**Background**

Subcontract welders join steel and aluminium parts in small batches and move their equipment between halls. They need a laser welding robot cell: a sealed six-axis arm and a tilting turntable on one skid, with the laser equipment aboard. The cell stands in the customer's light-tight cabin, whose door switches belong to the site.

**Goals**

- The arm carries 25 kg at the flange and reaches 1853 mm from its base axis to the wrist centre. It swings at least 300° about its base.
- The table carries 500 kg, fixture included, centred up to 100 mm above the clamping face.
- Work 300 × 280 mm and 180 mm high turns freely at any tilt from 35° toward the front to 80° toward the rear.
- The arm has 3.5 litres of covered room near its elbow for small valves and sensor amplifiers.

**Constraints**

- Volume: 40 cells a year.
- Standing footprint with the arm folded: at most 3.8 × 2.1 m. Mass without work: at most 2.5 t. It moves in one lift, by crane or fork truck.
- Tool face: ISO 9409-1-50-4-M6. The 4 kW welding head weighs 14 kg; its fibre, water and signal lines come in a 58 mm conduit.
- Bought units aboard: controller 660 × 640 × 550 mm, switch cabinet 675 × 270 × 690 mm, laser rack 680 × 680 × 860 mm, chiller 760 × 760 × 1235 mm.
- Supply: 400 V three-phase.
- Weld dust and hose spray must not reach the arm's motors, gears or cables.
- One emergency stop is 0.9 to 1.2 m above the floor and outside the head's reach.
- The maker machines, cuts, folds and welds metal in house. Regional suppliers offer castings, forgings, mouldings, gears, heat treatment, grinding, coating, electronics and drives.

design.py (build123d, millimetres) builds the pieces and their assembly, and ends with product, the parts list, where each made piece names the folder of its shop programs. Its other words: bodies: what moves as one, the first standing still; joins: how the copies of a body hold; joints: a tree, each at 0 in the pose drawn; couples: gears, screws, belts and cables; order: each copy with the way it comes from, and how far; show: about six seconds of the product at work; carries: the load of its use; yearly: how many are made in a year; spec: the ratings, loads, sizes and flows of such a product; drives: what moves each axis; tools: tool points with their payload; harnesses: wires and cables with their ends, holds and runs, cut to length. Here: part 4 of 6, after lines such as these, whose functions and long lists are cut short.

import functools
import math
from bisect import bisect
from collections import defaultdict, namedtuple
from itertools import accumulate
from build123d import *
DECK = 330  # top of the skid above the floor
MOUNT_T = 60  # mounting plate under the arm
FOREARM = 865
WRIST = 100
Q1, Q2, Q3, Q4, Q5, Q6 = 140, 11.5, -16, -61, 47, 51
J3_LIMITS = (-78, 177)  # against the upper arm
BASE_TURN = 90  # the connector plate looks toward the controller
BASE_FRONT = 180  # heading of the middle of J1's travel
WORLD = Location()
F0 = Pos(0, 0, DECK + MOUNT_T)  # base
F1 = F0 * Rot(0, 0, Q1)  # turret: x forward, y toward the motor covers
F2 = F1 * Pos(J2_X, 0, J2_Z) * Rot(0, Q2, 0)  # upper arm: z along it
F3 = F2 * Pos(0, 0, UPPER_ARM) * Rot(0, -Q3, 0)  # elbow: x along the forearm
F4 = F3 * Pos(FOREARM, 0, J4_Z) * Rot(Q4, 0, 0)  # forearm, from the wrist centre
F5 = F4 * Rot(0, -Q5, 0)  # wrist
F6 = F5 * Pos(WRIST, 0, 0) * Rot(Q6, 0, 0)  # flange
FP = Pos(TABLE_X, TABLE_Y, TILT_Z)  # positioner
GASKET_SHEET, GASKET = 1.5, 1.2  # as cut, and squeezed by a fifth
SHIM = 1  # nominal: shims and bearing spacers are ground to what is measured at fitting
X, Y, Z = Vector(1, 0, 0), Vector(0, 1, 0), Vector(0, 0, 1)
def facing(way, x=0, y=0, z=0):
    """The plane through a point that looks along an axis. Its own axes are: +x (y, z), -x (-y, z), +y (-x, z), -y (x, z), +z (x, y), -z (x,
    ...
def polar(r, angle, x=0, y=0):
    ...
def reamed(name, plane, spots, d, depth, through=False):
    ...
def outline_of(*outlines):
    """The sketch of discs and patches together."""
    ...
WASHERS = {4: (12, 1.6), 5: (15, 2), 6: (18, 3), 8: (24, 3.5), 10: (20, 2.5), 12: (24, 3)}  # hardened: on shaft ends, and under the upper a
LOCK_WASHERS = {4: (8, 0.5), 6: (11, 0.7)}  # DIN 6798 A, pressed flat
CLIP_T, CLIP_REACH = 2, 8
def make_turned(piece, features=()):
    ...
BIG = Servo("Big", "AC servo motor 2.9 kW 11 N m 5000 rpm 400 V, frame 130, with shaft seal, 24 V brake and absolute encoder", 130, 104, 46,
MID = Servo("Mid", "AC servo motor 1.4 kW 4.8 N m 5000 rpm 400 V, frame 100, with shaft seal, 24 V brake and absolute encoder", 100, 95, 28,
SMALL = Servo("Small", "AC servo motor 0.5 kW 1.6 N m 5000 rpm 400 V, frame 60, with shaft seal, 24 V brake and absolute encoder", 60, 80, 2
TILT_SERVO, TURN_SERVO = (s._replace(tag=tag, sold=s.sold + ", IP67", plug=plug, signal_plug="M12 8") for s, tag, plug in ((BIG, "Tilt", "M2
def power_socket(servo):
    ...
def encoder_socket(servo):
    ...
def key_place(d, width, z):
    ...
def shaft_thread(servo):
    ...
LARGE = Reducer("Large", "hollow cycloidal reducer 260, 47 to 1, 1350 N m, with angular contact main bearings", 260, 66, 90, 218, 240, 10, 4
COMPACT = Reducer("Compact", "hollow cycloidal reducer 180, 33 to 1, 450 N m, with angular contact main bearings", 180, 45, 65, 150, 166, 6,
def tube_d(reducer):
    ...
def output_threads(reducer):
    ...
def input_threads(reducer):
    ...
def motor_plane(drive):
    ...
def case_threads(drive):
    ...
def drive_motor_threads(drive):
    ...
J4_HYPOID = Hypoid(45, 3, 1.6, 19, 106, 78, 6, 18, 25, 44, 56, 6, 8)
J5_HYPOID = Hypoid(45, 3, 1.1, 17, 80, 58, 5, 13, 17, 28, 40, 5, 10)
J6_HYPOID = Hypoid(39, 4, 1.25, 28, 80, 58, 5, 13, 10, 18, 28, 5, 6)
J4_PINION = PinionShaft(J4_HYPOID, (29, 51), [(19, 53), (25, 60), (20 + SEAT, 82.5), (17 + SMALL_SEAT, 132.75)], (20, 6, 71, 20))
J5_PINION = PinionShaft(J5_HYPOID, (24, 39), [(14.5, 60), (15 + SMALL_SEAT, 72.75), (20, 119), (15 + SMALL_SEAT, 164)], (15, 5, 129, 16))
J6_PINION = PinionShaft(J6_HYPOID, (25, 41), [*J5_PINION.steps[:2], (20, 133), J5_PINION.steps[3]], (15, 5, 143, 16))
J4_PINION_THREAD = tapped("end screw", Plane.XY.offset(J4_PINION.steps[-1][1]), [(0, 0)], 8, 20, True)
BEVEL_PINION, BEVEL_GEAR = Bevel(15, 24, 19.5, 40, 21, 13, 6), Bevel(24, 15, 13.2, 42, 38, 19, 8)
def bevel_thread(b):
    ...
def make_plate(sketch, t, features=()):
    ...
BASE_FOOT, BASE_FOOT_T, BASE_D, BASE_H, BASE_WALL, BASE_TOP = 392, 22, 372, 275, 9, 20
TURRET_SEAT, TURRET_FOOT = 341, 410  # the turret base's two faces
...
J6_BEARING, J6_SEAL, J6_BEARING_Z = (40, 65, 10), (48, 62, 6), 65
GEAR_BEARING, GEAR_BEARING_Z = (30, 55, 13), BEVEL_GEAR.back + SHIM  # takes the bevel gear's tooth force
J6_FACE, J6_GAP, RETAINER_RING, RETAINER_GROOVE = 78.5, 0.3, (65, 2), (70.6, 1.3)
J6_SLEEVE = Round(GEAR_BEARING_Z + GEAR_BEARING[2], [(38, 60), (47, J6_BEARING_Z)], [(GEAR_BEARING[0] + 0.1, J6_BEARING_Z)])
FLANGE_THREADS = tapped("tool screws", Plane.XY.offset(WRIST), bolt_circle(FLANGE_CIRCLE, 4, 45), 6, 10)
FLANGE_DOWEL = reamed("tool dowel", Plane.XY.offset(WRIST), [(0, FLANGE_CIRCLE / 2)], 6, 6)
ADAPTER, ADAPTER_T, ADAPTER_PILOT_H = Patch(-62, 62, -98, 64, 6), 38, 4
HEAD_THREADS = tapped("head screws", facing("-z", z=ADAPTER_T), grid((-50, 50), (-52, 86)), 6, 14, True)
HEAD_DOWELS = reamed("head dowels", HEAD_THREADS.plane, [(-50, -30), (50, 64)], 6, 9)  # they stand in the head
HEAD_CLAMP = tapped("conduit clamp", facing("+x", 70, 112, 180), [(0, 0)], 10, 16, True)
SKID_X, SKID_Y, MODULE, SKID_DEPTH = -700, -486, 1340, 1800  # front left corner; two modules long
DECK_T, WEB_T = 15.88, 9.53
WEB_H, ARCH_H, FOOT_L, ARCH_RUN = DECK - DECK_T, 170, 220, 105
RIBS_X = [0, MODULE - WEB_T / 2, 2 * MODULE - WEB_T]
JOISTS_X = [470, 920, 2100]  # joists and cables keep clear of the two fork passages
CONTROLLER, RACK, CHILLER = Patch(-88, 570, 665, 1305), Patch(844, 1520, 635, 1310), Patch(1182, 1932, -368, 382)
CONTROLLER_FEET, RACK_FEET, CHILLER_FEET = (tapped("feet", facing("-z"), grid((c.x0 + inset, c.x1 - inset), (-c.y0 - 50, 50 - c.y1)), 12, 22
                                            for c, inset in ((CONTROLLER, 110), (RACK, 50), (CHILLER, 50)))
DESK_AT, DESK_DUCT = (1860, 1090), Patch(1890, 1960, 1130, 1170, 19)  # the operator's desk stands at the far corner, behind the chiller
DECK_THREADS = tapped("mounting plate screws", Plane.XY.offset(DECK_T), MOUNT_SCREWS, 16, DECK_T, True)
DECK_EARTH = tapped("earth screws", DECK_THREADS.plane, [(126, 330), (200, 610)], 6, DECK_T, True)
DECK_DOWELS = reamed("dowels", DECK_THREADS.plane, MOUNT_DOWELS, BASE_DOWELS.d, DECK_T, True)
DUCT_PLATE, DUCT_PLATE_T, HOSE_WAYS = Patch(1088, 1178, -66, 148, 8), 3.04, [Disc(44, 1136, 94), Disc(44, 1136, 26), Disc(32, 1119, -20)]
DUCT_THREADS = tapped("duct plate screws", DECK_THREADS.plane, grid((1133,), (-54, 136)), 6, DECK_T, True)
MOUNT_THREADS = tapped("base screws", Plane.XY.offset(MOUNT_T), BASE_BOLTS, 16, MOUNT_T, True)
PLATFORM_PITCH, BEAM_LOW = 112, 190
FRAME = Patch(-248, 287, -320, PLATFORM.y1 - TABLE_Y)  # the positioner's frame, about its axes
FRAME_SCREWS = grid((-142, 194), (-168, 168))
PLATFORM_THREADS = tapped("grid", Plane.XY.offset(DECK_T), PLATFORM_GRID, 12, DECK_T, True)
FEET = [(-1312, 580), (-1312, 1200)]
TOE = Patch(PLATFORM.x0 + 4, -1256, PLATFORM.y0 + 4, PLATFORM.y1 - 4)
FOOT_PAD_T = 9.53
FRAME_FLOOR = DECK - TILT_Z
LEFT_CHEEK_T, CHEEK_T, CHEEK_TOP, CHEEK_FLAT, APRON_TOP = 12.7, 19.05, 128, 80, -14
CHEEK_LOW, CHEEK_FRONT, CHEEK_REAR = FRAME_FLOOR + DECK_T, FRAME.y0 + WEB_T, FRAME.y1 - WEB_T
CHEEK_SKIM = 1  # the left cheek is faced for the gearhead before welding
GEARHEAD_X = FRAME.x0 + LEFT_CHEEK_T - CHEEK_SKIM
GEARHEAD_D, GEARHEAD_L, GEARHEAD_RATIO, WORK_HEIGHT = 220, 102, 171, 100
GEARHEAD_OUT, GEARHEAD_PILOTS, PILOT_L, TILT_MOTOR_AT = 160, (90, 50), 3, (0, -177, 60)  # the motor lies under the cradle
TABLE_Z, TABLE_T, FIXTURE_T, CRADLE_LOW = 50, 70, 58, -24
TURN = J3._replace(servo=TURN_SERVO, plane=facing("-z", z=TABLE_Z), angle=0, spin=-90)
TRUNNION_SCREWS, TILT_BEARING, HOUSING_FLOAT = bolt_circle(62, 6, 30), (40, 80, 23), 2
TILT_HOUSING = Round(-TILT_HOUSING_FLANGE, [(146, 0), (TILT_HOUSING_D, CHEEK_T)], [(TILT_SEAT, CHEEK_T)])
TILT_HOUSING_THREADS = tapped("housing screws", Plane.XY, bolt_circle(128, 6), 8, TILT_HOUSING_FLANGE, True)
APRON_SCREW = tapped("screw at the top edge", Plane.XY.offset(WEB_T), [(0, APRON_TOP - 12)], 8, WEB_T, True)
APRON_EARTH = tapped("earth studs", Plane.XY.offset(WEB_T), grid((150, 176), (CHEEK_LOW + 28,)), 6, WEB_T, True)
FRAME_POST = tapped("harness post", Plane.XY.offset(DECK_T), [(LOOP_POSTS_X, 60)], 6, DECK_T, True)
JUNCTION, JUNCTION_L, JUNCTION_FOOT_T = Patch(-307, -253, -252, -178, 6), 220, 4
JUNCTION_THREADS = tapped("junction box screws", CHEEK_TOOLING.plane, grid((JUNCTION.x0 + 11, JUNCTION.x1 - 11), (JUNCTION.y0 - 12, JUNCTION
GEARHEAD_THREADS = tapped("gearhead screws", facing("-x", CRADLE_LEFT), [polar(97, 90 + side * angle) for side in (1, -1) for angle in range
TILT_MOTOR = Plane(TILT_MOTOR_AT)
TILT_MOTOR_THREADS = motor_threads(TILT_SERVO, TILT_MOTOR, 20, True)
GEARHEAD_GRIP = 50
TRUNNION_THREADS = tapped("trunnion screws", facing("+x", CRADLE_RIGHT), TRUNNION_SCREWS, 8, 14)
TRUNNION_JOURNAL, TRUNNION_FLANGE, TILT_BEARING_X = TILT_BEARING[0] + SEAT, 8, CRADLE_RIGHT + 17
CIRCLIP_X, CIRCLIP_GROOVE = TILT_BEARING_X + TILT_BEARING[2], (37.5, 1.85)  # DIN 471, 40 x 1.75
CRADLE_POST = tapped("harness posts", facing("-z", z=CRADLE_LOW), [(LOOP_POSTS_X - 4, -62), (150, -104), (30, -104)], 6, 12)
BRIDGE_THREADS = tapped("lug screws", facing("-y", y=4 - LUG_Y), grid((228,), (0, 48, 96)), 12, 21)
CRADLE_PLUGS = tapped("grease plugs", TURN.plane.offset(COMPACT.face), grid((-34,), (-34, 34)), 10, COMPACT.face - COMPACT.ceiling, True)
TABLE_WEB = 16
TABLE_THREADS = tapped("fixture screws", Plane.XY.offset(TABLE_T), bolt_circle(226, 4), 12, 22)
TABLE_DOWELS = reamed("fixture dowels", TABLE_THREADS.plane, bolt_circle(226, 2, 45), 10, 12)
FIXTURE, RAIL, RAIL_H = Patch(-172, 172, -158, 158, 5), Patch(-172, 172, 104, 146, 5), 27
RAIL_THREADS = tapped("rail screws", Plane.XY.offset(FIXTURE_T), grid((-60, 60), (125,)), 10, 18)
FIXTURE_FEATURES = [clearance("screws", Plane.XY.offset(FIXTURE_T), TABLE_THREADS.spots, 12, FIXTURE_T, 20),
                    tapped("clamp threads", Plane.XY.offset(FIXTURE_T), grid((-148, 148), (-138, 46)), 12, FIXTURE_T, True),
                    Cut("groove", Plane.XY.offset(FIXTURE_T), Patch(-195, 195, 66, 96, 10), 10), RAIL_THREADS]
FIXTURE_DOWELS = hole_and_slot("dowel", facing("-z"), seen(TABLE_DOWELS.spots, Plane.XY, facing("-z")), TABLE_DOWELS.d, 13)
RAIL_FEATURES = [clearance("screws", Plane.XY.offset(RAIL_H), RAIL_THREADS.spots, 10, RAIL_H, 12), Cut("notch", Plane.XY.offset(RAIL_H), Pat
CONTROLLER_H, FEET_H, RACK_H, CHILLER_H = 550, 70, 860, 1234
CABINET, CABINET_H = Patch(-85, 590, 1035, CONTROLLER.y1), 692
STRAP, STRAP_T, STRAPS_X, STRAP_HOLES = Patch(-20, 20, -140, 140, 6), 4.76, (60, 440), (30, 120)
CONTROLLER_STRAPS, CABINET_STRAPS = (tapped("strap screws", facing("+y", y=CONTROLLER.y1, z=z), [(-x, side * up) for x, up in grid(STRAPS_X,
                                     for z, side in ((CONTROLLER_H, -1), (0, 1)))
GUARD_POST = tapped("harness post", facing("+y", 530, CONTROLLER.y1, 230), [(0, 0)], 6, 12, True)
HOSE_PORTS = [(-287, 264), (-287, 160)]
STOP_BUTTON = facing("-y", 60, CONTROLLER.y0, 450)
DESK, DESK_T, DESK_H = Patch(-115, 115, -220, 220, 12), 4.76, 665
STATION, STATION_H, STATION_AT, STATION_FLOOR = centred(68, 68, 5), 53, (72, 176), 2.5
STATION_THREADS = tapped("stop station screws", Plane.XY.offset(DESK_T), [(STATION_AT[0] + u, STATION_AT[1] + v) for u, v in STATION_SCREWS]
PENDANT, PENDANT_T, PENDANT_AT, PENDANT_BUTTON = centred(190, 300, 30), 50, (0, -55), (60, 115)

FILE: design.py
def make_fixture_plate():
    return make_plate(outline_of(FIXTURE), FIXTURE_T, [*FIXTURE_FEATURES, *FIXTURE_DOWELS])


def make_wrist_cap():
    return make_cap(CAP_D, CAP_HOLE, FAR_CAP_THREADS)


def make_j3_dog():
    return make_turned(J3_DOG)


def make_pressure_ring():
    return make_turned(PRESSURE_RING, PRESSURE_RING_FEATURES)


def make_tilt_bearing_housing():
    return make_turned(TILT_HOUSING, [TILT_HOUSING_THREADS])


def make_stop_rail():
    return make_plate(outline_of(RAIL), RAIL_H, RAIL_FEATURES)


# ---------------------------------------------------------------- the copies, in the order of assembly
PLACES, BODIES = defaultdict(list), defaultdict(list)
JOINS, JOINTS, COUPLES, DRIVES, MOTORS, CLIPS = [], [], [], [], {}, {}
FLIP = Rot(180, 0, 0)
EFFICIENCY = 0.85
LUG = 0.8  # thickness of an earth wire's ring


def point(at, x=0, y=0, z=0):
    return [round(v, 4) for v in (at * Pos(x, y, z)).position]


def way(at, x=0, y=0, z=1):
    return [round(v, 7) for v in ((at * Pos(x, y, z)).position - at.position).normalized()]


def copy(name, body, at, joined=None, by="press"):
    """Places one more copy of a piece on a body, and gives its name."""
    PLACES[name].append(at)
    BODIES[body].append(own := f"{name}-{len(PLACES[name])}")
    for other in [joined] if isinstance(joined, str) else joined or []:
        JOINS.append([own, other, by])
    return own


def put(copies, at=WORLD, travel=60):
    """A step: the copies come from the +z of at."""
    return {"put": [copies] if isinstance(copies, str) else list(copies), "from": way(at), "travel": travel}


def fit(name, body, at, joined=None, by="press", travel=60, back=False):
    return put(copy(name, body, at, joined, by), at * FLIP if back else at, travel)


def group(name, steps, at, travel):
    return [{"group": name, "steps": steps}, put("@" + name, at, travel)]


def latest(name):
    return f"{name}-{len(PLACES[name])}"


def over(at, threads, k=0, lift=0):
    return at * threads.plane.location * Pos(*threads.spots[k], lift)


def led(copies, at, *moves):
    """A step whose way in is several straight moves, counted in `at` from the copies' place outward."""
    return {"put": copies, "path": [list(Vector(point(at, *move)) - at.position) for move in moves]}


def bolts(body, at, threads, grip, length, travel=0):
    """Cap screws in all the threads of a piece that lies at `at`; their heads bear grip above them."""
    screws = [copy(f"Screw M{threads.tap}x{length}", body, over(at, threads, k, grip)) for k in range(len(threads.spots))]
    return put(screws, at * threads.plane.location, travel or length + 2)


def washered(body, at, threads, grip, length):
    """The same, each on a hardened washer."""
    washers = [copy(f"Washer M{threads.tap}", body, over(at, threads, k, grip)) for k in range(len(threads.spots))]
    return [put(washers, at * threads.plane.location, length), bolts(body, at, threads, grip + WASHERS[threads.tap][1], length)]


def earth_screws(body, at, threads, length):
    """Each clamps an earth wire's ring on a lock washer, whose teeth bite into the metal."""
    washers = [copy(f"Lock washer M{threads.tap}", body, over(at, threads, k)) for k in range(len(threads.spots))]
    return [put(washers, at * threads.plane.location, length), bolts(body, at, threads, LOCK_WASHERS[threads.tap][1] + LUG, length)]


def plugs(body, at, *ports):
    return [put([copy("Screw plug", body, over(at, port, k)) for k in range(len(port.spots))], at * port.plane.location, 12) for port in ports]


def end_screw(body, at, thread, gap):
    """Holds a gear on its shaft, whose end stands back by gap."""
    size = thread.tap
    return [fit(f"Washer M{size}", body, over(at, thread, 0, gap), travel=12), bolts(body, at, thread, gap + WASHERS[size][1], {4: 10, 5: 12, 6: 16, 8: 20}[size])]


def dowels(body, at, holes, length, sunk, host):
    # m6 pins in reamed holes, both drawn at their nominal size
    return put([copy(f"Dowel {holes.d}x{length}", body, over(at, holes, k, -sunk), host) for k in range(len(holes.spots))], at * holes.plane.location, length)


def key(body, at, d, width, z, length, *moves):
    return led([copy(f"Key {width}x{length}", body, at * key_place(d, width, z))], at, (5, 0, 0), *moves)


def clip(name, body, at, length, d, *moves, screwed=True):
    """A spacer with a clip for the harness on its head. moves: the clip's way in, if it isn't straight."""
    top = at * Pos(0, 0, length)
    steps = [fit(f"Post {length}", body, at, travel=140), led([copy(f"Cable clip {d}", body, top)], at, *moves, (0, 0, 140))]
    CLIPS[name] = {"by": latest(f"Cable clip {d}"), "at": point(top, CLIP_REACH + d / 2, 0, CLIP_T / 2), "along": way(at, 0, 1, 0), "after": latest(f"Cable clip {d}")}
    return steps + ([fit("Screw M6x12", body, top * Pos(0, 0, CLIP_T), travel=140)] if screwed else [])


def sized(sizes):
    return "x".join(map(str, sizes))


def bearing(sizes, at, housing, shaft, travel=30):
    """housing and shaft: (body, the copy that the ring is pressed to, or None if it slides). The bearing stands on at and comes from its +z."""
    return put([copy(f"Bearing {sized(sizes)} {ring}", body, at, seat) for ring, (body, seat) in (("outer ring", housing), ("inner ring", shaft))], at, travel)


def seal(sizes, body, at, host, travel=20, back=False):
    """Its open side lies on at, toward the oil. back: it is pressed in from that side."""
    return fit(f"Lip seal {sized(sizes)}", body, at, host, travel=travel, back=back)


def hinge(name, on, moves, at, limits=None, posed=0):
    JOINTS.append({"name": name, "type": "hinge", "on": on, "moves": moves, "at": point(at), "axis": way(at), **({"range": [v - posed for v in limits]} if limits else {})})


def driven(joint, servo, ratio, speed, efficiency=EFFICIENCY, most=math.inf, **more):
    """most: the torque that the gearing bears, to which the amplifier's current is limited."""
    stator, rotor = MOTORS[joint][2][:2]
    DRIVES.append({"joint": joint, "by": [stator, rotor], "rated": int(servo.torque * ratio * efficiency), "peak": int(min(servo.peak * ratio * efficiency, most)),
                   "speed": speed, "brake": True, **more})


def bearing_to(at, other):
    """The angle about the z of at, from its x to another shaft."""
    to = (at.inverse() * other).position
    return math.degrees(math.atan2(to.Y, to.X))


def meshed(at, gear, mate_at, mate):
    """at, turned about its z until the gear's teeth stand in the gaps of its mate."""
    sense = Vector(way(at)).dot(Vector(way(mate_at)))
    return at * Rot(0, 0, bearing_to(at, mate_at) + (180 + sense * bearing_to(mate_at, at) * mate.teeth) / gear.teeth)


def spur_couple(follows, at, gear, drive, mate_at, mate, between):
    sense = round(Vector(way(at)).dot(Vector(way(mate_at))))
    COUPLES.append({"follows": follows, "drive": drive, "ratio": -sense * mate.teeth / gear.teeth, "between": between})


def hypoid_pinion_at(h, ring_at, along):
    """The place of a hypoid pinion whose axis runs along the z of `along`, turned until its teeth stand in the ring's gaps."""
    heading = (ring_at.inverse() * Pos(ring_at.position + Vector(way(along)))).position
    angle = math.degrees(math.atan2(heading.Y, heading.X))
    return ring_at * Rot(0, 0, angle) * Plane((0, h.offset, h.height), -Z, X).location * Rot(0, 0, -angle * h.teeth / h.starts)


def hypoid_couple(axis, h, drive, ring_at):
    sense = round(Vector(next(j for j in JOINTS if j["name"] == drive)["axis"]).dot(Vector(way(ring_at))))
    COUPLES.append({"follows": f"{axis} pinion", "drive": drive, "ratio": sense * h.teeth / h.starts, "between": [f"{axis} hypoid pinion-1", f"{axis} hypoid ring-1"]})


def motor(joint, servo, body, at, shaft_at, pinion, gap=1):
    """A servo motor with its pinion, ready to go in."""
    rotor = f"{joint} rotor"
    parts = [copy(f"{servo.tag} motor {part}", *((rotor, shaft_at) if part == "rotor" else (body, at))) for part in ("stator", "rotor", "brake", "encoder")]
    MOTORS[joint] = (servo, at, parts)
    hinge(rotor, body, rotor, at)
    if not pinion:
        return [put(parts, at * FLIP, 40)]
    return group(f"{joint} motor", [put(parts, at), fit(pinion, rotor, shaft_at), *end_screw(rotor, shaft_at, shaft_thread(servo), gap)], at * FLIP, 50)


def reducer_steps(joint, drive, at, housing, body, output_body, output_at):
    """Cable tube, reducer and centre gear go into a housing that lies at `at`."""
    r, origin, shaft = drive.reducer, at * drive.plane.location, f"{joint} input"
    turned_to = meshed(origin, drive.wheel, at * motor_plane(drive).location * FLIP, drive.pinion)
    case, output, wave = (copy(f"{r.tag} reducer {part}", on, place) for part, on, place in (("case", body, origin), ("output", output_body, output_at), ("input", shaft, turned_to)))
    hinge(shaft, body, shaft, origin)
    axis = next(j for j in JOINTS if j["name"] == joint)
    sense = round(Vector(axis["axis"]).dot(Vector(way(origin)))) * (1 if axis["moves"] == output_body else -1)
    COUPLES.append({"follows": shaft, "drive": joint, "ratio": -sense * r.ratio, "between": [wave, output], "unit": True})
    unit = [put([case, output, wave], origin), fit(f"{r.tag} O-ring", body, origin * Pos(0, 0, r.seat + 8)),
            fit(f"{drive.tag} gear", shaft, turned_to), bolts(shaft, turned_to, input_threads(r), 6, 16)]
    return [fit(f"{r.tag} cable tube", body, origin, housing, back=True), *group(f"{joint} reducer", unit, origin * FLIP, r.ceiling + 15),
            bolts(body, at, case_threads(drive), r.case_grip, r.case_bolt), seal((tube_d(r), r.bore, 4), output_body, origin * FLIP, output)]


def motor_steps(joint, drive, at, body, speed):
    place = at * motor_plane(drive).location * FLIP
    steps = motor(joint, drive.servo, body, place, place, f"{drive.tag} pinion")
    number = len(PLACES[f"{drive.tag} pinion"])
    spur_couple(f"{joint} rotor", place, drive.pinion, f"{joint} input", at * drive.plane.location, drive.wheel, [f"{drive.tag} pinion-{number}", f"{drive.tag} gear-{number}"])
    driven(joint, drive.servo, drive.reducer.ratio * drive.wheel.teeth / drive.pinion.teeth, speed, most=drive.reducer.peak)
    return [*steps, bolts(body, at, drive_motor_threads(drive), drive.servo.flange, drive.servo.bolt)]


BASE_AT = F0 * Rot(0, 0, BASE_TURN)
ALONG_X, ALONG_Y = facing("+x").location, facing("+y").location
WRIST_AT, FLANGE_AT, TOOL_AT = F5 * ALONG_X, F6 * Pos(-WRIST, 0, 0) * ALONG_X, F6 * ALONG_X
NEAR_AT, FAR_AT, BEVEL_RATIO = WRIST_AT * ALONG_X, WRIST_AT * facing("-x").location, BEVEL_GEAR.teeth / BEVEL_PINION.teeth
CROSS_AT = NEAR_AT * Rot(0, 0, 90 + 180 / BEVEL_PINION.teeth - BEVEL_RATIO * Q6)
PORT_AT = BASE_AT * PORT.location * Pos(0, 0, GASKET)
BLOCK_AT = F4 * GEARBOX.location
APRON_AT = FP * facing("-y", y=FRAME.y0 + WEB_T).location
EARTH_STUDS = [over(APRON_AT, APRON_EARTH, k, -WEB_T) * FLIP for k in (0, 1)]  # for the frame, and a spare for the work
# These are the bare arm's ranges. In the cell the controller's zones keep the head off forearm (J5 within 110 degrees), turret, table and cabinets
hinge("J1", "skid", "turret", F1 * Pos(0, 0, BASE_H), (BASE_FRONT - 170, BASE_FRONT + 170), Q1)
hinge("J2", "turret", "upper arm", F2 * Pos(0, J2_FACE, 0) * ALONG_Y, (-100, 140), Q2)
hinge("J3", "upper arm", "elbow", F3 * Pos(0, J3_FACE, 0) * ALONG_Y * FLIP, J3_LIMITS, Q3)
hinge("J4", "elbow", "forearm", F4 * Pos(FOREARM_REAR, 0, 0) * ALONG_X, (-200, 200), Q4)
hinge("J5", "forearm", "wrist", F5 * ALONG_Y * FLIP, (-145, 145), Q5)
hinge("J6", "wrist", "flange", TOOL_AT, (-270, 270), Q6)
hinge("tilt", "skid", "cradle", FP * ALONG_X, (-135, 135))
hinge("turn", "cradle", "table", FP * Pos(0, 0, TABLE_Z), (-240, 240))


def skid_steps():
    upright, crosswise, deck = facing("-y").location, ALONG_X, Pos(0, 0, WEB_H)
    rear = copy("Skid side", "skid", Pos(SKID_X, SKID_Y + SKID_DEPTH) * upright)
    ribs = [copy("Skid rib", "skid", Pos(SKID_X + x, SKID_Y + WEB_T) * crosswise, rear, "weld") for x in RIBS_X]  # MAG fillet welds
    joists = [copy("Skid joist", "skid", Pos(SKID_X + x, SKID_Y + WEB_T) * crosswise, rear, "weld") for x in JOISTS_X]
    beams = [copy("Platform beam", "skid", Pos(0, y) * upright, ribs[0], "weld") for y in (TOE.y0 + WEB_T, TOE.y1)]
    pads = [copy("Foot pad", "skid", Pos(*at)) for at in FEET]
    feet = [step for n, (at, pad) in enumerate(zip(FEET, pads), 1) for step in group(f"foot {n}", [
        fit("Levelling foot", "skid", Pos(*at, FOOT_PAD_T), pad, "rests"), fit("Nut M20", "skid", Pos(*at, BEAM_LOW - DECK_T) * FLIP, travel=80, back=True)], FLIP, 60)]
    return [put(rear), put(ribs + joists, upright), fit("Skid side", "skid", Pos(SKID_X, SKID_Y + WEB_T) * upright, ribs + joists, "weld"),
            fit("Arm deck", "skid", deck, [rear, "Skid side-2", *ribs[:2], *joists[:2]], "weld"),
            fit("Cabinet deck", "skid", deck, [rear, "Skid side-2", *ribs[1:], joists[2]], "weld"),
            put(beams, crosswise * FLIP), fit("Platform end", "skid", Pos(TOE.x0) * crosswise, beams, "weld", back=True),
            put(copy("Platform toe", "skid", Pos(0, 0, BEAM_LOW - DECK_T), [*beams, "Platform end-1"], "weld"), crosswise * FLIP, 120),
            fit("Platform top", "skid", deck, [*beams, "Platform end-1"], "weld"),
            *feet, put(pads, crosswise * FLIP, 130),
            fit("Mounting plate", "skid", Pos(0, 0, DECK)), dowels("skid", deck, DECK_DOWELS, 80, 10, "Mounting plate-1"), bolts("skid", deck, DECK_THREADS, MOUNT_T - 17, 60),
            fit("Duct plate", "skid", Pos(0, 0, DECK)), bolts("skid", deck, DUCT_THREADS, DUCT_PLATE_T, 12)]

def pedestal_steps():
    plate, inside = PORT_AT * PORT_TOP.location, PORT_AT * FLIP
    spacers = [PORT_AT * Pos(*spot) * FLIP for spot in BOARD_THREADS.spots]
    output = BASE_AT * J1.plane.location
    port = [fit("Connector plate", "skid", PORT_AT), put([copy(name, "skid", plate * Pos(*inlet.at)) for name, inlet in INLETS.items()], plate), bolts("skid", PORT_AT, INLET_THREADS, 4, 8),
            fit("Battery box", "skid", plate * Pos(*BATTERY_AT)), bolts("skid", PORT_AT, BATTERY_THREADS, 4, 8),
            put([copy("Board spacer", "skid", at) for at in spacers], inside), fit("Distribution board", "skid", PORT_AT * Pos(*BOARD_AT, -BOARD_LIFT) * FLIP * Rot(0, 0, 90)),
            put([copy("Screw M3x6", "skid", at * Pos(0, 0, BOARD_LIFT + BOARD_T)) for at in spacers], inside),
            *earth_screws("skid", PORT_AT, PORT_EARTH, 6), *clip("base", "skid", PORT_AT * Pos(*BASE_POST_AT) * FLIP, 180, 22), fit("Nut M6", "skid", plate * Pos(*BASE_POST_AT))]
    turret = [fit("Turret base", "turret", F1), dowels("turret", F1, reamed("", TURRET_TOP, TURRET_DOWELS, 8, 10), 20, 10, "Turret base-1"),
              *motor_steps("J1", J1, F1, "turret", 205), fit("Motor collar", "turret", F1 * Pos(*J1_MOTOR, TURRET_FOOT + BIG.flange - COLLAR_T), "Big motor stator-1", "glue", 220),
              fit("Turret", "turret", F1, travel=220), bolts("turret", F1, TURRET_THREADS, 10, 25),
              *reducer_steps("J1", J1, F1, "Turret base-1", "turret", "skid", output), *plugs("turret", F1, J1_PLUG, J1_VENT),
              fit("J1 dog", "turret", F1 * J1_DOG.plane.location), bolts("turret", F1, J1_DOG, DOG_H, 50)]
    turret += [*group("base", [fit("Base", "skid", BASE_AT), fit("J1 buffer", "skid", BASE_AT * J1_STOP.plane.location, "Base-1")], FLIP, 80), bolts("skid", output, output_threads(LARGE), BASE_TOP, 35)]
    return [*group("pedestal", turret, WORLD, 40), bolts("skid", Pos(0, 0, DECK), MOUNT_THREADS, BASE_FOOT_T + 1, 50), fit("Grease nipple", "turret", over(F1, J1_NIPPLE)),
            *earth_screws("skid", BASE_AT, BASE_EARTH, 10), *earth_screws("skid", Pos(0, 0, WEB_H), DECK_EARTH, 10),
            fit("Connector gasket", "skid", BASE_AT * PORT.location), *group("connector plate", port, PORT_AT, 220), bolts("skid", BASE_AT, PORT_THREADS, GASKET + PORT_T, 12)]


def upper_arm_steps():
    arm = [fit("Upper arm", "upper arm", F2), put([copy("Core plug", "upper arm", F2 * core_hole(*at).location, "Upper arm-1") for at in CORE_HOLES], F2 * ALONG_Y),
           *(fit(f"{axis} buffer", "upper arm", F2 * seat.plane.location, "Upper arm-1") for axis, seat in (("J2", J2_STOP), ("J3", J3_STOP))), bolts("upper arm", F2, STOP_SCREW, 0, 12)]
    return [*reducer_steps("J2", J2, F1, "Turret-1", "turret", "upper arm", F2 * HUBS[0].face.location), fit("Post 130", "turret", over(F1, TURRET_POST)), *plugs("turret", F1, J2_PLUG),
            fit("Eyebolt", "turret", over(F1, EYE_THREAD)),
            *motor_steps("J2", J2, F1, "turret", 205), *group("upper arm", arm, F2 * ALONG_Y * FLIP, 80),
            *washered("upper arm", F2 * HUBS[0].face.location, output_threads(LARGE), HUBS[0].floor, 40),
            *earth_screws("upper arm", F2, ARM_EARTH, 8), *clip("arm foot", "upper arm", over(F2, hub_post(HUBS[0])), 40, 17, (0, -30, 0))]


def j4_steps():
    quill, shaft = F3 * J4_AXIS.location, F4 * Pos(-FOREARM, 0, 0) * ALONG_X
    seats, ring = (("elbow", "J4 quill-1"), ("forearm", "J4 shaft-1")), shaft * Pos(0, 0, J4_RING_X) * FLIP
    spindle = [fit("J4 quill", "elbow", quill), bearing(J4_BEARING, quill * Pos(0, 0, J4_BEARINGS_X[1]), *seats, 40), fit("J4 shaft", "forearm", shaft, travel=280),
               bearing(J4_BEARING, quill * Pos(0, 0, J4_BEARINGS_X[0] + J4_BEARING[2]) * FLIP, *seats),
               fit("J4 cable tube", "forearm", shaft, "J4 shaft-1", back=True), fit("J4 bearing shim", "forearm", shaft * Pos(0, 0, J4_BEARINGS_X[0]) * FLIP),
               fit("J4 ring shim", "forearm", shaft * J4_RING_THREADS.plane.location), fit("J4 hypoid ring", "forearm", ring),
               bolts("forearm", shaft, J4_RING_THREADS, J4_SHAFT.z0 - J4_RING_X + J4_HYPOID.web, 20), seal(J4_SEAL, "elbow", quill * Pos(0, 0, NOSE_X + 2), "J4 quill-1", 30)]
    unit = F3 * J4_UNIT
    motor_at = unit * J4_MOTOR.location * Rot(0, 0, 180) * FLIP
    pinion = hypoid_pinion_at(J4_HYPOID, ring, unit)
    seats = ("elbow", "J4 housing-1"), ("J4 pinion", "J4 hypoid pinion-1")
    front, rear = (bearing(J4_PINION_BEARING, pinion * Pos(0, 0, z), *seats, 60) for z in J4_CONES_Z)
    hinge("J4 pinion", "elbow", "J4 pinion", unit)
    hypoid_couple("J4", J4_HYPOID, "J4", ring)
    drive = [fit("J4 hypoid pinion", "J4 pinion", pinion), key("J4 pinion", pinion, *J4_PINION.key), fit("J4 wheel", "J4 pinion", pinion, "J4 hypoid pinion-1", travel=80),
             front, fit("J4 spacer", "J4 pinion", pinion), fit("J4 housing", "elbow", unit), rear, *end_screw("J4 pinion", pinion, J4_PINION_THREAD, 0.5),
             fit(f"End cover {sized(J4_END_COVER)}", "elbow", unit * Pos(0, 0, J4_BOSS_H - J4_END_COVER[1]), "J4 housing-1"),
             *motor("J4", SMALL, "elbow", motor_at, meshed(motor_at, SMALL_PINION, pinion, J4_WHEEL), "Small pinion", 2), bolts("elbow", unit, J4_MOTOR_THREADS, SMALL.flange, SMALL.bolt)]
    spur_couple("J4 rotor", motor_at, SMALL_PINION, "J4 pinion", pinion, J4_WHEEL, [latest("Small pinion"), "J4 wheel-1"])
    driven("J4", SMALL, J4_HYPOID.teeth / J4_HYPOID.starts * J4_WHEEL.teeth / SMALL_PINION.teeth, 415, 0.75, 216)
    return [seal(J4_REAR_SEAL, "elbow", quill * Pos(0, 0, J4_SEAL_X + J4_REAR_SEAL[2]) * FLIP, "Elbow housing-1", 310, True),
            dowels("elbow", unit, reamed("", Plane.XY, J4_DOWELS, 6, 6), 12, 6, "Elbow housing-1"),
            *group("J4 drive", drive, unit, 60), bolts("elbow", F3, J4_HOUSING_THREADS, J4_PLATE_T, 30),
            *group("J4 spindle", spindle, quill, 320), bolts("elbow", F3, QUILL_THREADS, QUILL_FLANGE, 25)]


def elbow_steps():
    post = over(F3, ELBOW_POST) * Rot(0, 0, 180)
    elbow = [fit("Elbow housing", "elbow", F3), *(fit("J3 dog", "elbow", F3 * seat.plane.location, "Elbow housing-1") for seat in J3_DOG_SEATS), *plugs("elbow", F3, *ELBOW_PLUGS, AIR_OUTLET),
             fit("Thread cap", "elbow", over(F3, AIR_PORT)),
             *reducer_steps("J3", J3, F3, "Elbow housing-1", "elbow", "upper arm", F2 * HUBS[1].face.location),
             *clip("motors", "elbow", post, 130, 12, screwed=False), *clip("elbow", "elbow", post * Pos(0, 0, 130 + CLIP_T), 60, 17),
             *motor_steps("J3", J3, F3, "elbow", 260), *j4_steps()]
    return [*group("elbow", elbow, F3 * ALONG_Y, 60), *washered("upper arm", F2 * HUBS[1].face.location, output_threads(COMPACT), HUBS[1].floor, 35),
            *clip("arm head", "upper arm", over(F2, hub_post(HUBS[1])), 40, 17, (0, 30, 0))]


def forearm_steps():
    covers = [copy("End cover 16x4", "forearm", over(F4, DRIVER_WAYS, k, -8), "Forearm-1") for k in range(len(DRIVER_WAYS.spots))]
    shaft = F4 * Pos(-FOREARM, 0, 0) * ALONG_X
    return [dowels("forearm", shaft, FOREARM_DOWELS, 28, FOREARM_DOWELS.depth, "J4 shaft-1"), put(copy("Forearm", "forearm", F4), F4 * ALONG_X, 30),
            led([copy("Pressure ring", "forearm", F4 * PRESSURE_SEAT.plane.location)], F4, (290, 0, 0), (0, 120, 0)),
            bolts("forearm", shaft, FOREARM_THREADS, FOREARM_GRIP + PRESSURE_RING_T, 35, 460),
            put(covers, F4 * ALONG_X), *plugs("forearm", F4, FOREARM_PLUG, WRIST_DRAIN)]


def wrist_steps():
    """The cross shaft, with its bearings and bevel pinion, and the flange with its gear are pressed together on the bench."""
    # J5 carries the bevel pair round, so the J6 motor turns with J5 as well; the couples follow J6 alone
    hinge("J6 cross shaft", "wrist", "J6 cross shaft", NEAR_AT * Pos(0, 0, FORK_Y))
    COUPLES.append({"follows": "J6 cross shaft", "drive": "J6", "ratio": -BEVEL_RATIO, "between": ["Bevel pinion-1", "Bevel gear-1"]})
    steps = []
    for side, hub in ((FAR_AT, "Drive hub-1"), (NEAR_AT, "Hollow hub-1")):
        steps += [seal(J5_SEAL, "forearm", side * Pos(0, 0, EAR_SHOULDER - 0.3) * FLIP, "Forearm-1", 70, True), bearing(J5_BEARING, side * Pos(0, 0, EAR_SHOULDER), ("forearm", "Forearm-1"), ("wrist", hub), 70)]
    body = "J6 cross shaft"
    seats = ("wrist", "Hollow hub-1"), (body, "Cross shaft-1")
    cross = [fit("Cross shaft", body, CROSS_AT), bearing(TAPER_BEARING, NEAR_AT * Pos(0, 0, HUB_END) * FLIP, *seats, 60), fit("Cross spacer", body, CROSS_AT, back=True),
             fit("Hollow hub", "wrist", NEAR_AT, back=True), bearing(TAPER_BEARING, NEAR_AT * Pos(0, 0, CROSS_CONES_Z[0]) * FLIP, *seats, 40),
             fit("Shim 15x21", body, CROSS_AT * Pos(0, 0, BEVEL_PINION.back), back=True), fit("Bevel pinion", body, CROSS_AT, "Cross shaft-1", back=True),
             *end_screw(body, CROSS_AT, bevel_thread(BEVEL_PINION), 0.5), fit("J5 bearing shim", "wrist", NEAR_AT * Pos(0, 0, J5_SHIM_Y), back=True)]
    drive = [fit("Drive hub", "wrist", FAR_AT), fit("J5 bearing shim", "wrist", FAR_AT * Pos(0, 0, J5_SHIM_Y), back=True)]
    seats = ("wrist", "J6 housing-1"), ("flange", "Flange-1")
    flange = [fit("Flange", "flange", FLANGE_AT), *group("J6 retainer", [fit("J6 retainer", "wrist", WRIST_AT), seal(J6_SEAL, "wrist", WRIST_AT * Pos(0, 0, 77.5), "J6 retainer-1")], WRIST_AT * FLIP, 90),
              fit("Retainer O-ring", "wrist", WRIST_AT * Pos(0, 0, J6_FACE + (J6_GAP - RETAINER_GROOVE[1]) / 2), travel=70, back=True),
              bearing(J6_BEARING, WRIST_AT * Pos(0, 0, J6_BEARING_Z + J6_BEARING[2]) * FLIP, *seats, 70), fit("J6 housing", "wrist", WRIST_AT, travel=70, back=True),
              fit("J6 sleeve", "flange", FLANGE_AT, back=True), bearing(GEAR_BEARING, WRIST_AT * Pos(0, 0, J6_SLEEVE.z0) * FLIP, *seats, 50),
              fit("Shim 30x42", "flange", FLANGE_AT * Pos(0, 0, BEVEL_GEAR.back), back=True), fit("Bevel gear", "flange", FLANGE_AT, "Flange-1", back=True),
              *end_screw("flange", FLANGE_AT, bevel_thread(BEVEL_GEAR), 0.5)]
    return [*steps, *group("wrist body", [fit("Wrist body", "wrist", WRIST_AT), *plugs("wrist", WRIST_AT, WRIST_FILLER)], WRIST_AT, 120), *group("drive hub", drive, FAR_AT, 70),
            *group("cross shaft", cross, NEAR_AT, 60), bolts("wrist", WRIST_AT, HUB_THREADS[0], HUB_END - HUB_SEAT, 35, 70),
            *group("J6 unit", flange, WRIST_AT, 60), bolts("wrist", WRIST_AT, J6_THREADS, 41, 50)]


def gear_block_steps():
    """The rear cups are pressed into the motor plate on the bench. The block slides forward into its bore; then the rings come into mesh through the cap holes."""
    j5_ring, j6_ring = (at * Pos(0, 0, RING_Y) * FLIP for at in (FAR_AT, CROSS_AT))
    j5, j6 = hypoid_pinion_at(J5_HYPOID, j5_ring, BLOCK_AT), hypoid_pinion_at(J6_HYPOID, j6_ring, BLOCK_AT)
    j5_motor, j6_motor = (BLOCK_AT * seat.location * FLIP for seat in WRIST_MOTOR_SEATS)
    lay = meshed(BLOCK_AT * Pos(*LAY_AT), LAYSHAFT, j5, WRIST_WHEEL)
    steps = [fit("Gear block", "forearm", BLOCK_AT), dowels("forearm", BLOCK_AT, reamed("", BLOCK_BACK, PLATE_DOWELS, 4, 7), 12, 7, "Gear block-1")]
    cones, plate = [], [fit("Motor plate", "forearm", BLOCK_AT)]
    for joint, at, shaft, ring, drive in (("J5", j5, J5_PINION, j5_ring, "J5"), ("J6", j6, J6_PINION, j6_ring, "J6 cross shaft")):
        body, pinion = f"{joint} pinion", f"{joint} hypoid pinion"
        journal = body, f"{pinion}-1"
        hinge(body, "forearm", body, at * Pos(0, 0, CUP_Z))
        hypoid_couple(joint, shaft.pair, drive, ring)
        steps += group(f"{joint} pinion shaft", [
            fit(pinion, body, at), bearing(TAPER_BEARING, at * Pos(0, 0, CUP_Z + TAPER_BEARING[2]) * FLIP, ("forearm", "Gear block-1"), journal, 60),
            key(body, at, *shaft.key), fit("Wrist wheel", body, at * Pos(0, 0, shaft.steps[2][1]), journal[1])], at, 140)
        rear = at * Pos(0, 0, PLATE_Z)
        cones += [fit(f"Bearing {sized(TAPER_BEARING)} inner ring", body, rear, journal[1], travel=30)]
        plate += [fit("Shim 25x35", "forearm", rear * Pos(0, 0, TAPER_BEARING[2]), back=True),
                  fit(f"Bearing {sized(TAPER_BEARING)} outer ring", "forearm", rear, "Motor plate-1", back=True)]
    hinge("J5 layshaft", "forearm", "J5 layshaft", lay * Pos(0, 0, FLOOR_Z))
    seats = ("forearm", None), ("J5 layshaft", "Layshaft-1")
    layshaft = [fit("Layshaft", "J5 layshaft", lay), key("J5 layshaft", lay, *LAY_KEY), fit("Layshaft wheel", "J5 layshaft", lay), fit("Layshaft spacer", "J5 layshaft", lay * Pos(0, 0, PLATE_Z - SHIM)),
                bearing(LAY_BEARING, lay * Pos(0, 0, PLATE_Z), *seats), bearing(LAY_BEARING, lay * Pos(0, 0, FLOOR_Z) * FLIP, *seats)]
    steps += [fit("Pinion spacer", "J5 pinion", j5), *group("layshaft", layshaft, lay, 60), *cones,
              *group("motor plate", plate, BLOCK_AT, 60), bolts("forearm", BLOCK_AT, PLATE_THREADS, PLATE_GRIP, 25), fit("Post 130", "forearm", over(BLOCK_AT, WRIST_POST)),
              fit("Spigot O-ring", "forearm", BLOCK_AT * Pos(*J5_AT, SPIGOT_GROOVE[0] + SPIGOT_GROOVE[1] / 2), back=True),
              fit("Saddle seal", "forearm", BLOCK_AT * Pos(*J6_AT, NOSE_Z - SADDLE_T), back=True)]
    for joint, at, threads, mate in zip(("J5", "J6"), (j5_motor, j6_motor), WRIST_MOTOR_THREADS, ((lay, LAY_WHEEL), (j6, WRIST_WHEEL))):
        steps += [*motor(joint, SMALL, "forearm", at, meshed(at, SMALL_PINION, *mate), "Small pinion", 2), bolts("forearm", BLOCK_AT, threads, SMALL.flange, SMALL.bolt)]
    spur_couple("J5 layshaft", lay, LAYSHAFT, "J5 pinion", j5, WRIST_WHEEL, ["Layshaft-1", "Wrist wheel-1"])
    spur_couple("J5 rotor", j5_motor, SMALL_PINION, "J5 layshaft", lay, LAY_WHEEL, ["Small pinion-2", "Layshaft wheel-1"])
    spur_couple("J6 rotor", j6_motor, SMALL_PINION, "J6 pinion", j6, WRIST_WHEEL, ["Small pinion-3", "Wrist wheel-2"])
    stage = WRIST_WHEEL.teeth / SMALL_PINION.teeth
    driven("J5", SMALL, J5_HYPOID.teeth / J5_HYPOID.starts * stage * LAY_WHEEL.teeth / SMALL_PINION.teeth, 415, 0.72, 140)
    driven("J6", SMALL, J6_HYPOID.teeth / J6_HYPOID.starts * stage * BEVEL_RATIO, 880, 0.72, 70, **{"with": "J5"})
    return [{"group": "gear block", "steps": steps}, led(["@gear block"], F4, (-BLOCK_SLIDE, 0, 0), (0, 60, 0), (0, 0, (BLOCK_HIGH - BLOCK_BULGE) / 2), (0, 130, 0)),
            dowels("forearm", F4, BLOCK_DOWEL, 16, BLOCK_DOWEL.depth, "Forearm-1"), bolts("forearm", F4, BLOCK_THREADS, BLOCK_LUG_T, 20, 70),
            fit("J5 ring shim", "wrist", FAR_AT * Pos(0, 0, RING_SEAT)), fit("J5 hypoid ring", "wrist", j5_ring, back=True), bolts("wrist", WRIST_AT, HUB_THREADS[1], RING_Y - HUB_SEAT, 60),
            fit("J6 ring shim", "J6 cross shaft", CROSS_AT * Pos(0, 0, RING_SEAT)), fit("J6 hypoid ring", "J6 cross shaft", j6_ring, back=True),
            bolts("J6 cross shaft", CROSS_AT, J6_RING_THREADS, RING_Y - RING_SEAT, 12), fit("End cover 25x4", "forearm", over(F4, SPIGOT_BORE, 0, -4.5), "Forearm-1")]

def cover_steps():
    tray, hood = F3 * Pos(BOX_MID, 0, BOX_Z) * Rot(0, 0, 90), F3 * Pos(0, 0, BOX_Z + BOX_POST_L + 2 * BOX_T) * FLIP
    posts = [over(F3, BOX_POSTS, k, BOX_T) for k in range(len(BOX_POSTS.spots))]
    bracket = [fit("Box bracket", "elbow", BRACKET_AT), fit("Bracket rib", "elbow", F3 * facing("+x", BRACKET_RIB_X, BRACKET.width / 2).location, "Box bracket-1", "weld")]
    steps = [put(copy("Shoulder gasket", "turret", F1 * SHOULDER_SEAT.location), F1 * ALONG_Y, 260), put(copy("Shoulder cover", "turret", F1), F1 * ALONG_Y, 260),
             bolts("turret", F1, SHOULDER_THREADS, GASKET + LUG_T, 20),
             put(copy("Elbow gasket", "elbow", F3 * ELBOW_SEAT.location), F3 * ALONG_Y, 260), put(copy("Elbow cover", "elbow", F3), F3 * ALONG_Y, 260),
             bolts("elbow", F3, ELBOW_THREADS, GASKET + ELBOW_LUG_T, 16),
             put(copy("Side gasket", "forearm", F4 * SIDE_SEAT.location), F4 * ALONG_Y), put(copy("Side cover", "forearm", F4), F4 * ALONG_Y),
             bolts("forearm", F4, SIDE_THREADS, GASKET + SIDE_FLANGE, 16), *washered("forearm", F4, HUMP_THREADS, 0, 6)]
    for name, body, at, threads, lift, length in (("Wrist cap", "forearm", F4, FAR_CAP_THREADS, 0, 10), ("Wrist cap", "forearm", F4, NEAR_CAP_THREADS, CAP_Y - FOREARM_RIM, 55),
                                                  ("Shoulder cap", "upper arm", F2, cap_threads(HUBS[0]), 0, 12), ("Elbow cap", "upper arm", F2, cap_threads(HUBS[1]), 0, 12)):
        face = at * threads.plane.offset(lift).location
        ringed = [fit(name, body, face), fit(f"{name} O-ring", body, face * Pos(0, 0, CAP_GROOVE_Z + CAP_GROOVE_W / 2), travel=10, back=True)]
        steps += [*group(latest(name).lower(), ringed, face, 60), bolts(body, at, threads, lift + CAP_T, length)]
    return [*steps, fit("Box tray", "elbow", tray), put([copy(f"Post {BOX_POST_L}", "elbow", at) for at in posts], F3), fit("Box hood", "elbow", hood, travel=130, back=True),
            fit("Box band", "elbow", hood * Pos(0, 0, -BOX_T), travel=130, back=True),
            put([copy("Screw M6x12", "elbow", at * Pos(0, 0, BOX_POST_L + sheets * BOX_T)) for sheets, at in enumerate(posts, 1)], F3),
            *group("bracket", bracket, F3, 130), *(bolts("elbow", F3, threads, BRACKET_T, 12) for threads in BRACKET_THREADS),
            *(step for threads in WASHER_THREADS for step in washered("elbow", F3, threads, BRACKET_T, 16))]


def head_steps():
    screws = bolts("flange", TOOL_AT, HEAD_THREADS, ADAPTER_T - 24, 25)["put"]
    return [dowels("flange", FLANGE_AT, FLANGE_DOWEL, 12, 6, "Flange-1"), fit("Head adapter", "flange", TOOL_AT), bolts("flange", FLANGE_AT, FLANGE_THREADS, 17, 25),
            *group("laser head", [fit("Laser head", "flange", TOOL_AT), dowels("flange", TOOL_AT, HEAD_DOWELS, 16, 8, "Laser head-1")], TOOL_AT, 60),
            *(led(pair, F5, (-51, 0, 0), (0, 0, aside)) for pair, aside in ((screws[:2], -160), (screws[2:], 160)))]


def positioner_steps():
    floor, upright, axis = FP * Pos(0, 0, FRAME_FLOOR), facing("-y").location, FP * ALONG_X
    left, gearhead, right = (axis * Pos(0, 0, x) for x in (FRAME.x0, GEARHEAD_X, FRAME.x1 - CHEEK_T))
    tilt_motor = gearhead * TILT_MOTOR.location * FLIP
    cheeks = ["Left cheek-1", "Right cheek-1"]
    frame = [fit("Frame floor", "skid", floor), put([copy("Left cheek", "skid", left, "Frame floor-1", "weld"),
                                                     copy("Right cheek", "skid", right, "Frame floor-1", "weld")]),
             put([copy(name, "skid", FP * Pos(0, y) * upright, ["Frame floor-1", *cheeks], "weld") for name, y in (("Frame apron", CHEEK_FRONT), ("Rear apron", FRAME.y1))], travel=320)]
    unit = [copy("Gearhead case", "cradle", gearhead), copy("Gearhead output", "skid", gearhead), copy("Gearhead input", "tilt rotor", tilt_motor)]
    tilt = [put(unit, axis), *motor("tilt", TILT_SERVO, "cradle", tilt_motor, tilt_motor, None), bolts("cradle", gearhead, TILT_MOTOR_THREADS, TILT_SERVO.flange, TILT_SERVO.bolt)]
    cradle = [fit("Cradle", "cradle", FP), *reducer_steps("turn", TURN, FP, "Cradle-1", "cradle", "table", FP * TURN.plane.location), *motor_steps("turn", TURN, FP, "cradle", 190),
              *clip("bridge", "cradle", over(FP, CRADLE_POST), 40, 17), *clip("rim", "cradle", over(FP, CRADLE_POST, 1) * Rot(0, 0, -90), 40, 17),
              *clip("deck", "cradle", over(FP, CRADLE_POST, 2) * Rot(0, 0, -90), 40, 12),
              *washered("cradle", FP, BRIDGE_THREADS, 0, 20), *plugs("cradle", FP, CRADLE_PLUGS),
              *group("tilt drive", tilt, axis * FLIP, 170), bolts("cradle", FP, GEARHEAD_THREADS, GEARHEAD_GRIP, 70)]
    COUPLES.append({"follows": "tilt rotor", "drive": "tilt", "ratio": GEARHEAD_RATIO, "between": [unit[2], unit[0]], "unit": True})
    driven("tilt", TILT_SERVO, GEARHEAD_RATIO, 120, most=3200)
    table = FP * Pos(0, 0, TABLE_Z)
    return [*group("positioner frame", frame, WORLD, 40), bolts("skid", floor, PLATFORM_THREADS._replace(plane=Plane.XY, spots=FRAME_SCREWS), DECK_T, 30),
            *clip("frame", "skid", over(floor, FRAME_POST), 40, 17), bolts("skid", APRON_AT, APRON_SCREW, 0, 8),
            bolts("skid", APRON_AT, APRON_EARTH, 0, 20), put([copy("Lock washer M6", "skid", at) for at in EARTH_STUDS], APRON_AT * FLIP, 14),
            put([copy("Nut M6", "skid", at * Pos(0, 0, LOCK_WASHERS[6][1] + gap)) for at, gap in zip(EARTH_STUDS, (LUG, 0))], APRON_AT * FLIP, 14),
            fit("Junction box", "skid", left * JUNCTION_THREADS.plane.location, travel=40), bolts("skid", left, JUNCTION_THREADS, JUNCTION_FOOT_T, 16, JUNCTION_L + 60),
            led([copy("Tilt bearing housing", "skid", right)], FP, (-40, 0, 0), (0, 0, 240)),
            {"group": "cradle", "steps": cradle}, led(["@cradle"], FP, (PILOT_L + CHEEK_SKIM + 0.5, 0, 0), (0, 0, 400)),
            bolts("skid", gearhead, output_threads(LARGE), LEFT_CHEEK_T - CHEEK_SKIM, 30),
            fit("Trunnion", "cradle", axis), bolts("cradle", FP, TRUNNION_THREADS, TRUNNION_FLANGE, 20, 60),
            bearing(TILT_BEARING, axis * Pos(0, 0, TILT_BEARING_X), ("skid", "Tilt bearing housing-1"), ("cradle", "Trunnion-1"), 40),
            fit("Circlip 40", "cradle", axis * Pos(0, 0, CIRCLIP_X), "Trunnion-1", "snap", 10), *washered("skid", right, TILT_HOUSING_THREADS, CHEEK_T, 35),
            fit("Table", "table", table), bolts("table", FP * TURN.plane.location, output_threads(COMPACT), TABLE_WEB, 30),
            dowels("table", table, TABLE_DOWELS, 24, TABLE_DOWELS.depth, "Table-1"), fit("Fixture plate", "table", table * Pos(0, 0, TABLE_T)), bolts("table", table, TABLE_THREADS, FIXTURE_T - 20, 55),
            fit("Stop rail", "table", table * Pos(0, 0, TABLE_T + FIXTURE_T)), bolts("table", table * Pos(0, 0, TABLE_T), RAIL_THREADS, RAIL_H - 12, 30)]


ON_DECK = Pos(0, 0, DECK)
MONITOR_AT = Pos(992, 790, DECK + RACK_H) * Rot(0, 0, -25)
DESK_TOP = ON_DECK * Pos(*DESK_AT, DESK_H + DESK_T)
HOSE_ELBOWS = [ON_DECK * facing("-x", CHILLER.x0, y, z).location * Rot(0, 0, 150) for y, z in HOSE_PORTS]


def cabinet_steps():
    cabinet = ON_DECK * Pos(0, 0, CONTROLLER_H)
    sockets = [copy("Mains socket", "skid", cabinet * facing("+x", CABINET.x1, CABINET.y0 + 50, z).location) for z in (165, 315)]
    straps = [copy("Cabinet strap", "skid", cabinet * CABINET_STRAPS.plane.location * Pos(-x, 0)) for x in STRAPS_X]
    steps = [put([copy("Controller", "skid", ON_DECK), copy("Stop button", "skid", ON_DECK * STOP_BUTTON.location)]), bolts("skid", ON_DECK, CONTROLLER_FEET, DECK_T, 35),
             put([copy("Switch cabinet", "skid", cabinet), *sockets]), put(straps, ALONG_Y),
             bolts("skid", ON_DECK, CONTROLLER_STRAPS, STRAP_T, 16), bolts("skid", cabinet, CABINET_STRAPS, STRAP_T, 16), *clip("guard", "skid", over(ON_DECK, GUARD_POST), 40, 8),
             fit("Laser rack", "skid", ON_DECK), bolts("skid", ON_DECK, RACK_FEET, DECK_T, 35),
             put([copy("Monitor", "skid", MONITOR_AT, "Laser rack-1", "rests"), copy("Monitor screen", "skid", MONITOR_AT)]),
             put([copy("Chiller", "skid", ON_DECK), copy("Chiller condenser", "skid", ON_DECK), *(copy("Hose elbow", "skid", at) for at in HOSE_ELBOWS)]),
             bolts("skid", ON_DECK, CHILLER_FEET, DECK_T, 35)]
    for x, y in ((1252, 0), (1330, -225)):
        at = Pos(x, y, DECK + CHILLER_H) * Rot(0, 0, -52)
        steps.append(put([copy("Goggles", "skid", at, "Chiller-1", "rests"), copy("Goggle strap", "skid", at),
                          *(copy("Goggle lens", "skid", at * facing("-y", side, 4, 44).location) for side in (-44, 44))]))
    return steps


def desk_steps():
    column, desk = ON_DECK * Plane((DESK_AT[0] + 20, DESK_AT[1]), Z, -X).location, DESK_TOP * Pos(0, 0, -DESK_T)
    station, pendant = DESK_TOP * Pos(*STATION_AT), DESK_TOP * Pos(*PENDANT_AT)
    return [put(copy("Desk column", "skid", column, "Cabinet deck-1", "weld")), fit("Desk", "skid", desk, "Desk column-1", "weld"),
            put([copy("Stop station", "skid", station), copy("Station button", "skid", station * Pos(0, 0, STATION_H))]), bolts("skid", desk, STATION_THREADS, STATION_FLOOR, 8, 70),
            put([copy("Pendant", "skid", pendant, "Desk-1", "rests"), copy("Pendant button", "skid", pendant * Pos(*PENDANT_BUTTON, PENDANT_T))])]


BRACKET_AT = F3 * Pos(0, 0, BRACKET_TOP) * FLIP
# The conduit's clamps: the body, the stud's place, the middle of the band and its dip
Clamp = namedtuple("Clamp", "body at middle dip", defaults=(0,))
CLAMPS = {"Turret clamp": Clamp("turret", over(F1, TURRET_CLAMPS[0]) * Rot(0, 0, 62), (8, 0, 82), 30),
          "Ledge clamp": Clamp("turret", over(F1, TURRET_CLAMPS[1]) * Rot(0, 0, -84), (0, 0, 68)),
          "Arm clamp": Clamp("upper arm", over(F2, ARM_CLAMP) * Rot(0, 0, 117), (0, 88, 50)),
          "Bracket clamp": Clamp("elbow", BRACKET_AT * Pos(*BRACKET_CLAMP) * FLIP * Rot(0, 0, 28), (-40, 0, 118)),
          "Head clamp": Clamp("flange", over(TOOL_AT, HEAD_CLAMP), (0, 0, 60))}
ORDER = [*skid_steps(), *desk_steps(), *pedestal_steps(), *upper_arm_steps(), *elbow_steps(),
         *forearm_steps(), *wrist_steps(), *gear_block_steps(), *cover_steps(), *head_steps(), *positioner_steps(), *cabinet_steps(),
         *(fit(name, clamp.body, clamp.at) for name, clamp in CLAMPS.items()),
         led([copy("Nut M10", "elbow", BRACKET_AT * Pos(*BRACKET_CLAMP, BRACKET_T))], F3, (0, 0, -11), (140, 0, 0)),
         put([copy(f"{name} hood", "skid", PORT_AT * Pos(*inlet.at, PORT_T)) for name, inlet in INLETS.items()], PORT_AT)]


# ---------------------------------------------------------------- wiring
# Rails: 400 V three-phase, 32 A, comes in at the switch cabinet's main switch and breaker, and is looped from unit to unit: controller, laser rack, chiller.
#   Each of these has its own breaker. From the controller: 560 V PWM from eight amplifiers (J1, J2, tilt 6.5 A; J3, turn 4.2 A; J4 to J6 1.6 A; three times that at peak),
#   24 V 10 A for the brakes (arm 3 A, fused 4 A on the board; positioner 1.3 A, fused 2 A in the controller), 5 V 2 A for the encoders.
#   6 V from four C cells on the connector plate, fused on the board, keeps the arm's encoders counting while it is off;
#   a battery in the junction box does the same for the positioner's.
# Motors: amplifier, power cable, Inlet-1, arm harness, pins 1 to 4 of the motor's plug. The positioner's go by its own cable, junction box and sheathed servo cables.
# Brakes: brake output, power cable, Inlet-1, fuse and 40 V clamp on the distribution board, pins 5 and 6 of the motor's plug.
#   The board's lamp tells a fitter, with the plate drawn out, that the fuse is whole
# Encoders: serial input of the servo card, signal cable, Signal inlet-1, distribution board; then one thin screened data pair and four loose supply wires each, which bear the twist.
#   Each screen's drain wire is pin 7 at both ends; the board earths them through its brass spacers, and joins them to the signal cable's screen.
# Earth: skid, base, connector plate, upper arm and positioner frame have screws of their own; turret, elbow, forearm and cradle take it from their motors' frames, the head from its cable.
# Stop: the buttons on the desk, on the pendant and on the controller's door lie in series, in two channels. They drop the controller's contactors and brake output, and open the laser's interlock.
# Guard: the safety relay in the switch cabinet has two contacts in the controller's guard input and two in the laser's door interlock, by a cable to each.
#   The light-tight cabin, whose door switches and outside button work that relay, belongs to the site
PHASES = [("U", "brown"), ("V", "black"), ("W", "grey"), ("PE", "green-yellow")]
BRAKE_LEADS = [("BRK+", "red"), ("BRK-", "blue")]
ENCODER_CORES = [("+5V", "red", 0.2), ("GND", "black", 0.2), ("{}_A", "white", 0.02), ("{}_B", "green", 0.02), ("VBAT", "orange", 0.001), ("GND", "brown", 0.001), ("SHIELD", "grey", 0)]
GAUGES, BRAKE_AMPS = {BIG: 16, MID: 18, SMALL: 22}, {BIG: 0.8, MID: 0.5, SMALL: 0.3, TILT_SERVO: 0.8, TURN_SERVO: 0.5}
ARM_AXES = ["J1", "J2", "J3", "J4", "J5", "J6"]
ENCODER_CABLE, SERVO_CABLE = "7x0.14 screened twisted pair robot cable", "6x0.75 screened PUR robot cable 1000 V"
DATA_PAIR, DATA_PINS = "3x0.14 screened twisted pair robot cable", (3, 4, 7)  # the pair and its drain wire; it bears 500 degrees a metre each way
GUARD_CABLE = "4x0.75 screened cable"  # a pair for each of the two channels


def end(on, by, at, **more):
    """A cable's end on a copy, leaving along the z of at."""
    return {"on": on, "by": by, "at": point(at), "out": way(at), "row": way(at, 1, 0, 0), **more}


def lug(at, size, angle, **more):
    """A ring on the lock washer that lies at `at`; the wire leaves at that angle from its x."""
    washer = f"Lock washer M{size}"
    number = next(n for n, place in enumerate(PLACES[washer], 1) if place.position == at.position)
    return {"on": f"{washer}-{number}", "by": f"ring M{size}", "at": point(at, z=LOCK_WASHERS[size][1]), "out": way(at, *polar(1, angle), 0), "row": way(at), **more}


def tie(post, frame, at, along):
    return {"tie": post, "at": point(frame, *at), "along": way(frame, *along)}


def clips(*names):
    return {name: CLIPS[name] for name in names}


def braided(*via):
    return {"via": list(via), "cover": "braid"}


def tied(*via):
    return {"via": list(via), "cover": "ties"}


def lead(frame, *points):
    return [point(frame, *p) for p in points]


def motor_ends(joint, **more):
    servo, at, (stator, rotor, brake, encoder) = MOTORS[joint]
    return {f"{joint} power": end(brake, servo.plug, at * power_socket(servo).location, keyed="by its length", **more),
            f"{joint} encoder": end(encoder, servo.signal_plug, at * encoder_socket(servo).location, keyed="by its length", **more)}


def motor_wires(joint, phase_pins, brake_pins):
    servo = MOTORS[joint][0]
    wires = [[f"{joint}_{net}", pin, f"{joint} power.{k}", f"AWG{GAUGES[servo]} flex 600 V {colour}", 0 if net == "PE" else servo.amps]
             for k, ((net, colour), pin) in enumerate(zip(PHASES, phase_pins), 1)]
    return wires + [[net, pin, f"{joint} power.{k}", f"AWG22 flex {colour}", BRAKE_AMPS[servo]] for k, ((net, colour), pin) in enumerate(zip(BRAKE_LEADS, brake_pins), 5)]


def encoder_cable(joint, source, kind=ENCODER_CABLE, pins=range(1, 8)):
    return {"kind": kind, "from": source, "to": f"{joint} encoder",
            "cores": [[net.format(joint), str(k), str(k), colour, amps] for k, (net, colour, amps) in enumerate(ENCODER_CORES, 1) if k in pins]}


def encoder_wires(joint, source):
    return [[net, f"{source}.{k}", f"{joint} encoder.{k}", f"AWG26 flex {colour}", amps] for k, (net, colour, amps) in enumerate(ENCODER_CORES, 1) if k not in DATA_PINS]


def servo_cable(joint, source):
    servo = MOTORS[joint][0]
    amps = [*[servo.amps] * 3, 0, *[BRAKE_AMPS[servo]] * 2]
    return {"kind": SERVO_CABLE, "from": source, "to": f"{joint} power",
            "cores": [[f"{joint}_{net}", str(k), str(k), colour, amps[k - 1]] for k, (net, colour) in enumerate(PHASES + BRAKE_LEADS, 1)]}
